Hello,

We sell a compact network switch for desktops, and more and more customers want it in a 19-inch rack. Please design rack mount ear brackets for it, with whatever fixes them to the switch. We expect to sell 20,000 kits a year.

The switch is 220 mm wide and 240 mm deep, and fills the height of one rack unit. With cables it weighs 3 kg, centred 120 mm behind its front. Each side wall has three M3 threads: two at 15 mm behind the front, 8 mm above and below mid-height, and one at 32 mm, at mid-height. Nothing may reach more than 7 mm into the case.

The rack side follows EIA-310 / IEC 60297 for 1U: 482.6 mm wide, 43.66 mm high, post holes 465.1 mm apart across and 31.75 mm up, and a 450 mm opening. Many of these frames have front posts only, and their spacing is off by up to 3 mm a side. Customers use their own M6, 12-24 or 10-32 rack screws.

The switch should not sag onto the unit below; there is about 1 mm of air. A 100 N push on the middle of its front must not leave anything bent. A technician must be able to take it out from the front aisle with a screwdriver. The kit should also earth the case to a bare metal post without anyone scraping paint.

It lives in dry rooms at 0 to 50 °C and should be black, like the switch. Please keep the kit below 300 g, since it ships in the switch's carton, and below 3 dollars to make.

We run a general metalworking shop with laser, presses, brakes, machining and welding. Our regular suppliers cover castings, extrusions, plastic mouldings, plating, painting and catalogue hardware.

Regards,
Product management, network hardware

**Design reasoning**

**What the gap and the weight ask for**

The rack is 482.6 mm wide and the switch 220 mm, so 262.6 mm has to be bridged, 131.3 mm a side if shared equally. The post begins 225 mm from the rack's centre and the switch ends at 110 mm, which leaves 115 mm of unsupported reach on each side.

Two loads matter. The 3 kg weight puts 15 N on each side, 120 mm behind the posts: a twist of 15 × 120 = 1,800 N·mm. The 100 N push puts 50 N on each side, rearward. With front posts only, nothing can hold up the rear of the case.

**Two equal ears, or something else**

A shelf across the opening would do away with the long arms. But a floor of 440 × 240 mm in 1.2 mm steel weighs about 1 kg, against a limit of 300 g, and it needs height that the switch already fills.

One short ear and one long one is a closer contest. With a 40 mm ear on one side, the short free length stiffens the pair and cuts the sag to roughly 2 mm. That still puts the case on the unit below, and it takes two different parts and two sets of tooling. The cost aim decides for two equal ears.

Each ear is an L in one piece. A long face reaches out to the post, and a 38 mm flange runs back along the switch's side wall. The holes and slots are symmetric about mid-height, so the same ear turned over fits the other side. One tool then makes all 40,000 ears a year.

**How thick the face can be**

Twist falls with the cube of thickness, so thick sheet is tempting. For punched sheet, the rack standard sets the limit. A post hole lies 15.875 mm from mid-height and the bare edge at 21.75 mm, so 5.875 mm is left from slot centre to edge. Punching needs a web at least as wide as the sheet is thick. In 3 mm sheet that leaves a slot 2 × (5.875 − 3) = 5.75 mm wide, and an M6 screw does not pass. A laser could cut narrower webs, but two ears of 3 mm would weigh about 330 g, over the 300 g limit, and the case would still sag about 1.6 mm. Sheet of 2.5 mm would take the slots and halve the sag, at about 280 g, but the case would still come to rest on the unit below.

In 1.5 mm sheet the push bends the ear for good. With the slots at the end of their travel the free length is 118.6 mm, and the moment with both ends held square is 50 × 118.6 / 2 = 2,965 N·mm. Across the two slots only 28.5 mm of width remains, so the stress is 6 × 2,965 / (28.5 × 1.5²) = 277 MPa.

In 2 mm sheet the same sum gives 156 MPa. The weight adds a shear of 3 × 1,800 / (28.5 × 2²) = 47 MPa, and the two combine to about 176 MPa. The ears are therefore galvanised steel of the common DX51D kind, ordered as S250GD+Z for its guaranteed yield of 250 MPa. Aluminium would save mass, but it has a third of steel's shear stiffness and would sag three times as far.

**Slots that absorb a poor rack**

The slot centres lie 8.75 mm from the tip, as the standard places them. Keeping a 2 mm web there allows a half-length of 6.75 mm, hence 13.5 mm overall. The width is 7.5 mm, which leaves 2.1 mm to the upper and lower edges. After coating, a slot is about 13.3 × 7.3 mm, and an M6 screw can move 3.6 mm each way.

**Holding the switch without slack**

The switch fixes the triangle of holes. Plain 3.5 mm holes under flat heads would leave 0.25 mm of slack round each M3 screw. At about 10 mm from the centre of the triangle, that lets the case tip 1.4 degrees if the joint slips, some 5 mm at the rear. Countersunk heads centre themselves and remove this slack.

The countersinks are 90 degrees and 6.3 mm across. They go 1.4 mm deep and leave a 0.6 mm land. A 5.5 mm head seats flush.

The screws are ISO 7046 M3 × 8, cross recess, class 4.8, blackened. Through 2 mm of sheet they reach 6 mm into the case. The next length, 10 mm, would reach 8 mm and break the 7 mm limit.

Tightened to 0.5 N·m, each screw pulls about 0.5 / (0.2 × 0.003) = 830 N. At a friction coefficient of 0.15 that holds 125 N. The weight acts 105 mm behind the front pair of screws, and its moment about them puts at most 15 × 105 / 17 = 93 N on the rear screw, so friction carries it.

**An earth path through a painted part**

The ears are powder coated satin black. Two places stay free of coat: the countersinks, where the screw heads touch, and the back of the face for 20 mm from the tip. The post covers 16.3 mm of that, or 19.9 mm at the end of the slot travel, so no paint keeps the two apart. The zinc protects the back of the face. The countersinks are cut through it to bare steel, which the screw heads mostly cover and a dry room allows.

**Making 40,000 ears**

Laser and brake need no tooling but handle every ear singly. At this volume a progressive die is the better choice. It runs on coil slit to 43.5 mm, so the ear's long edges come ready from the slitter. The die pierces, bends and parts off.

- The inside bend radius is 2 mm, one sheet thickness. The bend crosses the grain of the strip.
- The nearest hole edge is more than 9 mm from the bend, so bending does not distort it.
- The free corners have a 1 mm radius.
- The countersinks are cut afterwards, which keeps the flange flat. They open on the side where the face stands out 129 mm, so the cutter has to be long. An 8 mm cutter passes the face with 9 mm to spare.
- Tumbling takes off the burrs before coating.

The coat adds 0.08 mm to each surface, so the bare ear is 43.5 mm high and 131.14 mm long.

**From box to rack**

The kit is two ears and six screws. On the bench, the fitter takes any feet off the switch, lays each flange on its side wall with the face level with the front, starts all three screws and then tightens them. At the rack, the lower rack screws go in first, then the upper ones. The switch is centred in the slots and all four are tightened.

**Check against the brief**

- Rack size: met. 220 + 2 × 131.3 = 482.6 mm wide and 43.66 mm high, coated.
- Post error of 3 mm a side: met, 3.6 mm with M6.
- Carrying 3 kg: met for strength, 47 MPa of shear at the slots against a shear yield of about 144 MPa.
- Sag: missed. Simple torsion gives 3 × 1,800 × 115 / (80,000 × 43.5 × 2³) = 0.022 rad, or 1.3 degrees. That is about 5 mm at the rear of the case; the clamped ends should reduce it somewhat. The rear will settle on a unit below and must be lifted when that unit is slid in. Before release, each of the flat faces drawn below needs a closed box section behind it, within the 75 g still free for the pair, shallow enough to leave the screwdriver its way to the flange and short enough to pass between the posts. A loaded pair of ears must then keep the switch clear of the unit below.
- Push of 100 N: met by calculation for the flat faces, 176 MPa against 250 MPa. A box section can gather the bending at one end of the face, so the sum must be repeated with it.
- Reach into the case: met, 6 mm.
- Removal from the front: met. Four rack screws come out, and the parts behind the faces pass the 450 mm opening easily.
- Earth bond: to be tested. It relies on a bare or plated post.
- Black, dry rooms, 0 to 50 °C: met by the powder coat over zinc. The bare steel in the countersinks is acceptable only because the rooms are dry.
- Mass: met, about 225 g.
- Cost: not costed, so the 3 dollar limit stays open until ears, masked coating, screws and box sections are priced for 20,000 kits a year. One ear for both sides, a single die, plain coil and catalogue screws serve it; the box sections will add to it.

Two further limits remain. The switch is no shelf: 50 N pressed down on its middle raises the shear at the slots to 126 MPa at the end of their travel, close to yield. And the front two screws of each flange sit 13 mm from the back of a long face, so the fitter needs a blade longer than 130 mm: beside a box section there is no room for the handle.

design.py (build123d, millimetres) builds the pieces and their assembly, and ends with product, the parts list, where each made piece names the folder of its shop programs. Its other words: order: each copy with the way it comes from, and how far; stands: false if it is held, hung or bolted down; mounted: what a wall, door or bench holds; beside: lies by the product; hosted: borne by the machine named in part_of; part_of: the larger machine; carries: the load of its use; yearly: how many are made in a year; spec: the ratings, loads, sizes and flows of such a product; tools: tool points with their payload.

FILE: design.py
"""Long-reach 1U rack ears: two ears and six screws that fit a compact switch into a 19-inch rack."""
from math import atan, cos, degrees, sin

from build123d import *


# Rack face: EIA-310 / IEC 60297, 19 inch, 1U
PANEL_WIDTH = 482.6
PANEL_HEIGHT = 43.66
RACK_HOLE_SPAN = 465.1
SLOT_PITCH = 31.75
SLOT_LENGTH = 13.5
SLOT_WIDTH = 7.5  # clears M6, 12-24 and 10-32 rack screws

# The switch that hangs between the flanges
SWITCH_WIDTH = 220
SWITCH_KG = 3  # with its cables
SWITCH_CENTRE = 120  # centre of mass behind the faces

# Ear, as bare steel: its coat brings it to the panel's height and width
MATERIAL = "galvanised steel DX51D"  # ordered as S250GD+Z, so that the faces bear a push of 100 N
THICKNESS = 2  # the flat faces twist by about 1 degree under the switch's weight
COAT = 0.08
BEND_RADIUS = 2
CORNER_RADIUS = 1
HEIGHT = PANEL_HEIGHT - 2 * COAT
FACE_LENGTH = (PANEL_WIDTH - SWITCH_WIDTH) / 2 - 2 * COAT
FLANGE_LENGTH = 38
SLOT_X = FACE_LENGTH - (PANEL_WIDTH - RACK_HOLE_SPAN) / 2
SLOT_HEIGHTS = [SLOT_PITCH / 2, -SLOT_PITCH / 2]

# Flange holes, symmetric about mid-height: one ear, turned over, serves either side
HOLE_D = 3.5
COUNTERSINK_D = 6.3  # ISO 15065 for M3
COUNTERSINK_ANGLE = 90
FRONT_HOLE_Y = 15
FRONT_HOLE_PITCH = 16
REAR_HOLE_Y = 32
HOLES = [(REAR_HOLE_Y, 0), (FRONT_HOLE_Y, FRONT_HOLE_PITCH / 2), (FRONT_HOLE_Y, -FRONT_HOLE_PITCH / 2)]

# Earth bond: the countersinks, and the back of the face where it lies on the post, are left without coat
BARE_LENGTH = 20  # from the tip: the post's width and the slots' travel

# Screw: ISO 7046 M3 x 8
SCREW_D = 3
SCREW_PITCH = 0.5
SCREW_LENGTH = 8
HEAD_D = 5.5
HEAD_HEIGHT = 1.65
HEAD_RIM = HEAD_HEIGHT - (HEAD_D - SCREW_D) / 2
TIP_CHAMFER = 0.3
RECESS_SPAN = 3.2  # cross recess of size 1
RECESS_WIDTH = 0.7
RECESS_DEPTH = 1.8
RECESS_FLOOR = 1.2

# The kit, laid out on the bench; fitted, the ears stand SWITCH_WIDTH apart with the screws in their flanges
EAR_GAP = 26
STANDING_SCREWS = [(-3, -54), (12, -46.5)]
LYING_SCREWS = [(-1.5, -38, -65), (9, -39.5, -125), (13, -34.5, -85), (20, -38.5, -95)]  # x, y, heading of the tip


def make_ear():
    """Origin at the outer corner of the bend, at mid-height; the face runs along +x, the flange along +y."""
    with BuildPart() as ear:
        with BuildSketch() as section:
            Rectangle(FACE_LENGTH, THICKNESS, align=Align.MIN)
            Rectangle(THICKNESS, FLANGE_LENGTH, align=Align.MIN)
            fillet(section.vertices().sort_by_distance((THICKNESS, THICKNESS))[0], BEND_RADIUS)
            fillet(section.vertices().sort_by_distance((0, 0))[0], BEND_RADIUS + THICKNESS)
        extrude(amount=HEIGHT / 2, both=True)

        # Rounded corners at both free ends
        tip = ear.faces().sort_by(Axis.X)[-1].edges().filter_by(Axis.Y)
        rear = ear.faces().sort_by(Axis.Y)[-1].edges().filter_by(Axis.X)
        fillet(tip + rear, CORNER_RADIUS)

        # Slots for the rack screws
        with BuildSketch(Plane.XZ):
            with Locations([(SLOT_X, z) for z in SLOT_HEIGHTS]):
                SlotOverall(SLOT_LENGTH, SLOT_WIDTH)
        extrude(amount=-THICKNESS, mode=Mode.SUBTRACT)

        # Holes for the switch's screws, countersunk from inside the bend
        with Locations(Plane.YZ.offset(THICKNESS)):
            with Locations(HOLES):
                CounterSinkHole(HOLE_D / 2, COUNTERSINK_D / 2, THICKNESS, COUNTERSINK_ANGLE)
    return ear.part


def make_screw():
    """Origin at the top of the head; the shank points to -z."""
    with BuildPart() as screw:
        with BuildSketch(Plane.XZ):
            Polygon((0, 0), (0, -SCREW_LENGTH), (SCREW_D / 2, -SCREW_LENGTH), (SCREW_D / 2, -HEAD_HEIGHT),
                    (HEAD_D / 2, -HEAD_RIM), (HEAD_D / 2, 0), align=None)
        revolve()
        chamfer(screw.faces().sort_by(Axis.Z)[0].edges(), TIP_CHAMFER)

        # Cross recess, as two tapered slots
        for plane in (Plane.XZ, Plane.YZ):
            with BuildSketch(plane):
                Polygon((-RECESS_SPAN / 2, 0), (-RECESS_FLOOR / 2, -RECESS_DEPTH),
                        (RECESS_FLOOR / 2, -RECESS_DEPTH), (RECESS_SPAN / 2, 0), align=None)
            extrude(amount=RECESS_WIDTH / 2, both=True, mode=Mode.SUBTRACT)
    return screw.part


def lying(x, y, heading):
    """The place of a screw that rests on the rim of its head and on its tip."""
    tilt = atan((HEAD_D - SCREW_D) / 2 / (SCREW_LENGTH - TIP_CHAMFER - HEAD_RIM))
    height = HEAD_D / 2 * cos(tilt) + HEAD_RIM * sin(tilt)
    return Pos(x, y, height) * Rot(Z=heading) * Rot(Y=degrees(tilt) - 90)


if __name__ == "__main__":
    ear, screw = make_ear(), make_screw()
    assembly = Compound(children=[
        Pos(EAR_GAP / 2, 0, HEIGHT / 2) * ear,  # Ear-1
        Pos(-EAR_GAP / 2, 0, HEIGHT / 2) * Rot(Y=180) * ear,  # Ear-2
        *[Pos(x, y) * Rot(X=180) * screw for x, y in STANDING_SCREWS],  # Screw
        *[lying(*place) * screw for place in LYING_SCREWS],  # Screw
    ])

EARS = ["Ear-1", "Ear-2"]
SCREWS = [f"Screw-{n + 1}" for n in range(len(EARS) * len(HOLES))]

product = {
    "name": "Long-reach 1U rack ear kit, 19 inch",
    "yearly": 20000,
    "part_of": "rack-mounted network switch",
    "pieces": {
        "Ear": {"folder": "ear", "material": MATERIAL, "finish": "black paint"},  # satin powder coat
        "Screw": {"bought": "countersunk screw ISO 7046 M3x8, cross recess, class 4.8", "material": "steel",
                  "finish": "blackened steel", "hosted": True,
                  "threads": [{"male": True, "d": SCREW_D, "pitch": SCREW_PITCH,
                               "from": [0, 0, -HEAD_HEIGHT], "to": [0, 0, -SCREW_LENGTH]}]},
    },
    "stands": False,
    "mounted": EARS,  # each by two rack screws through its slots, which are not in the kit
    "beside": SCREWS,
    # This order lays the kit out; on site each ear is screwed to the switch, then both to the posts
    "order": [{"put": ["Ear-1"]},
              *[{"put": [copy], "from": [0, 0, 1], "travel": 50} for copy in ["Ear-2", *SCREWS]]],
    "carries": [{"on": EARS, "newtons": SWITCH_KG * 10}],
    "spec": {
        "mates": [["Ear-1", "rack 19 1U"]],  # the pair, once the switch is between the flanges
        "swap": {"pull": [0, -1, 0], "grip": "Ear-1", "tools": True},  # four loose rack screws are undone first
        "rated_kg": SWITCH_KG,
        "loads": [{"on": ear, "newtons": SWITCH_KG * 10 / 2, "way": [0, 0, -1],
                   "at": [side * EAR_GAP / 2, SWITCH_CENTRE, HEIGHT / 2]} for ear, side in zip(EARS, (1, -1))],
        "grams": 225,
    },
}
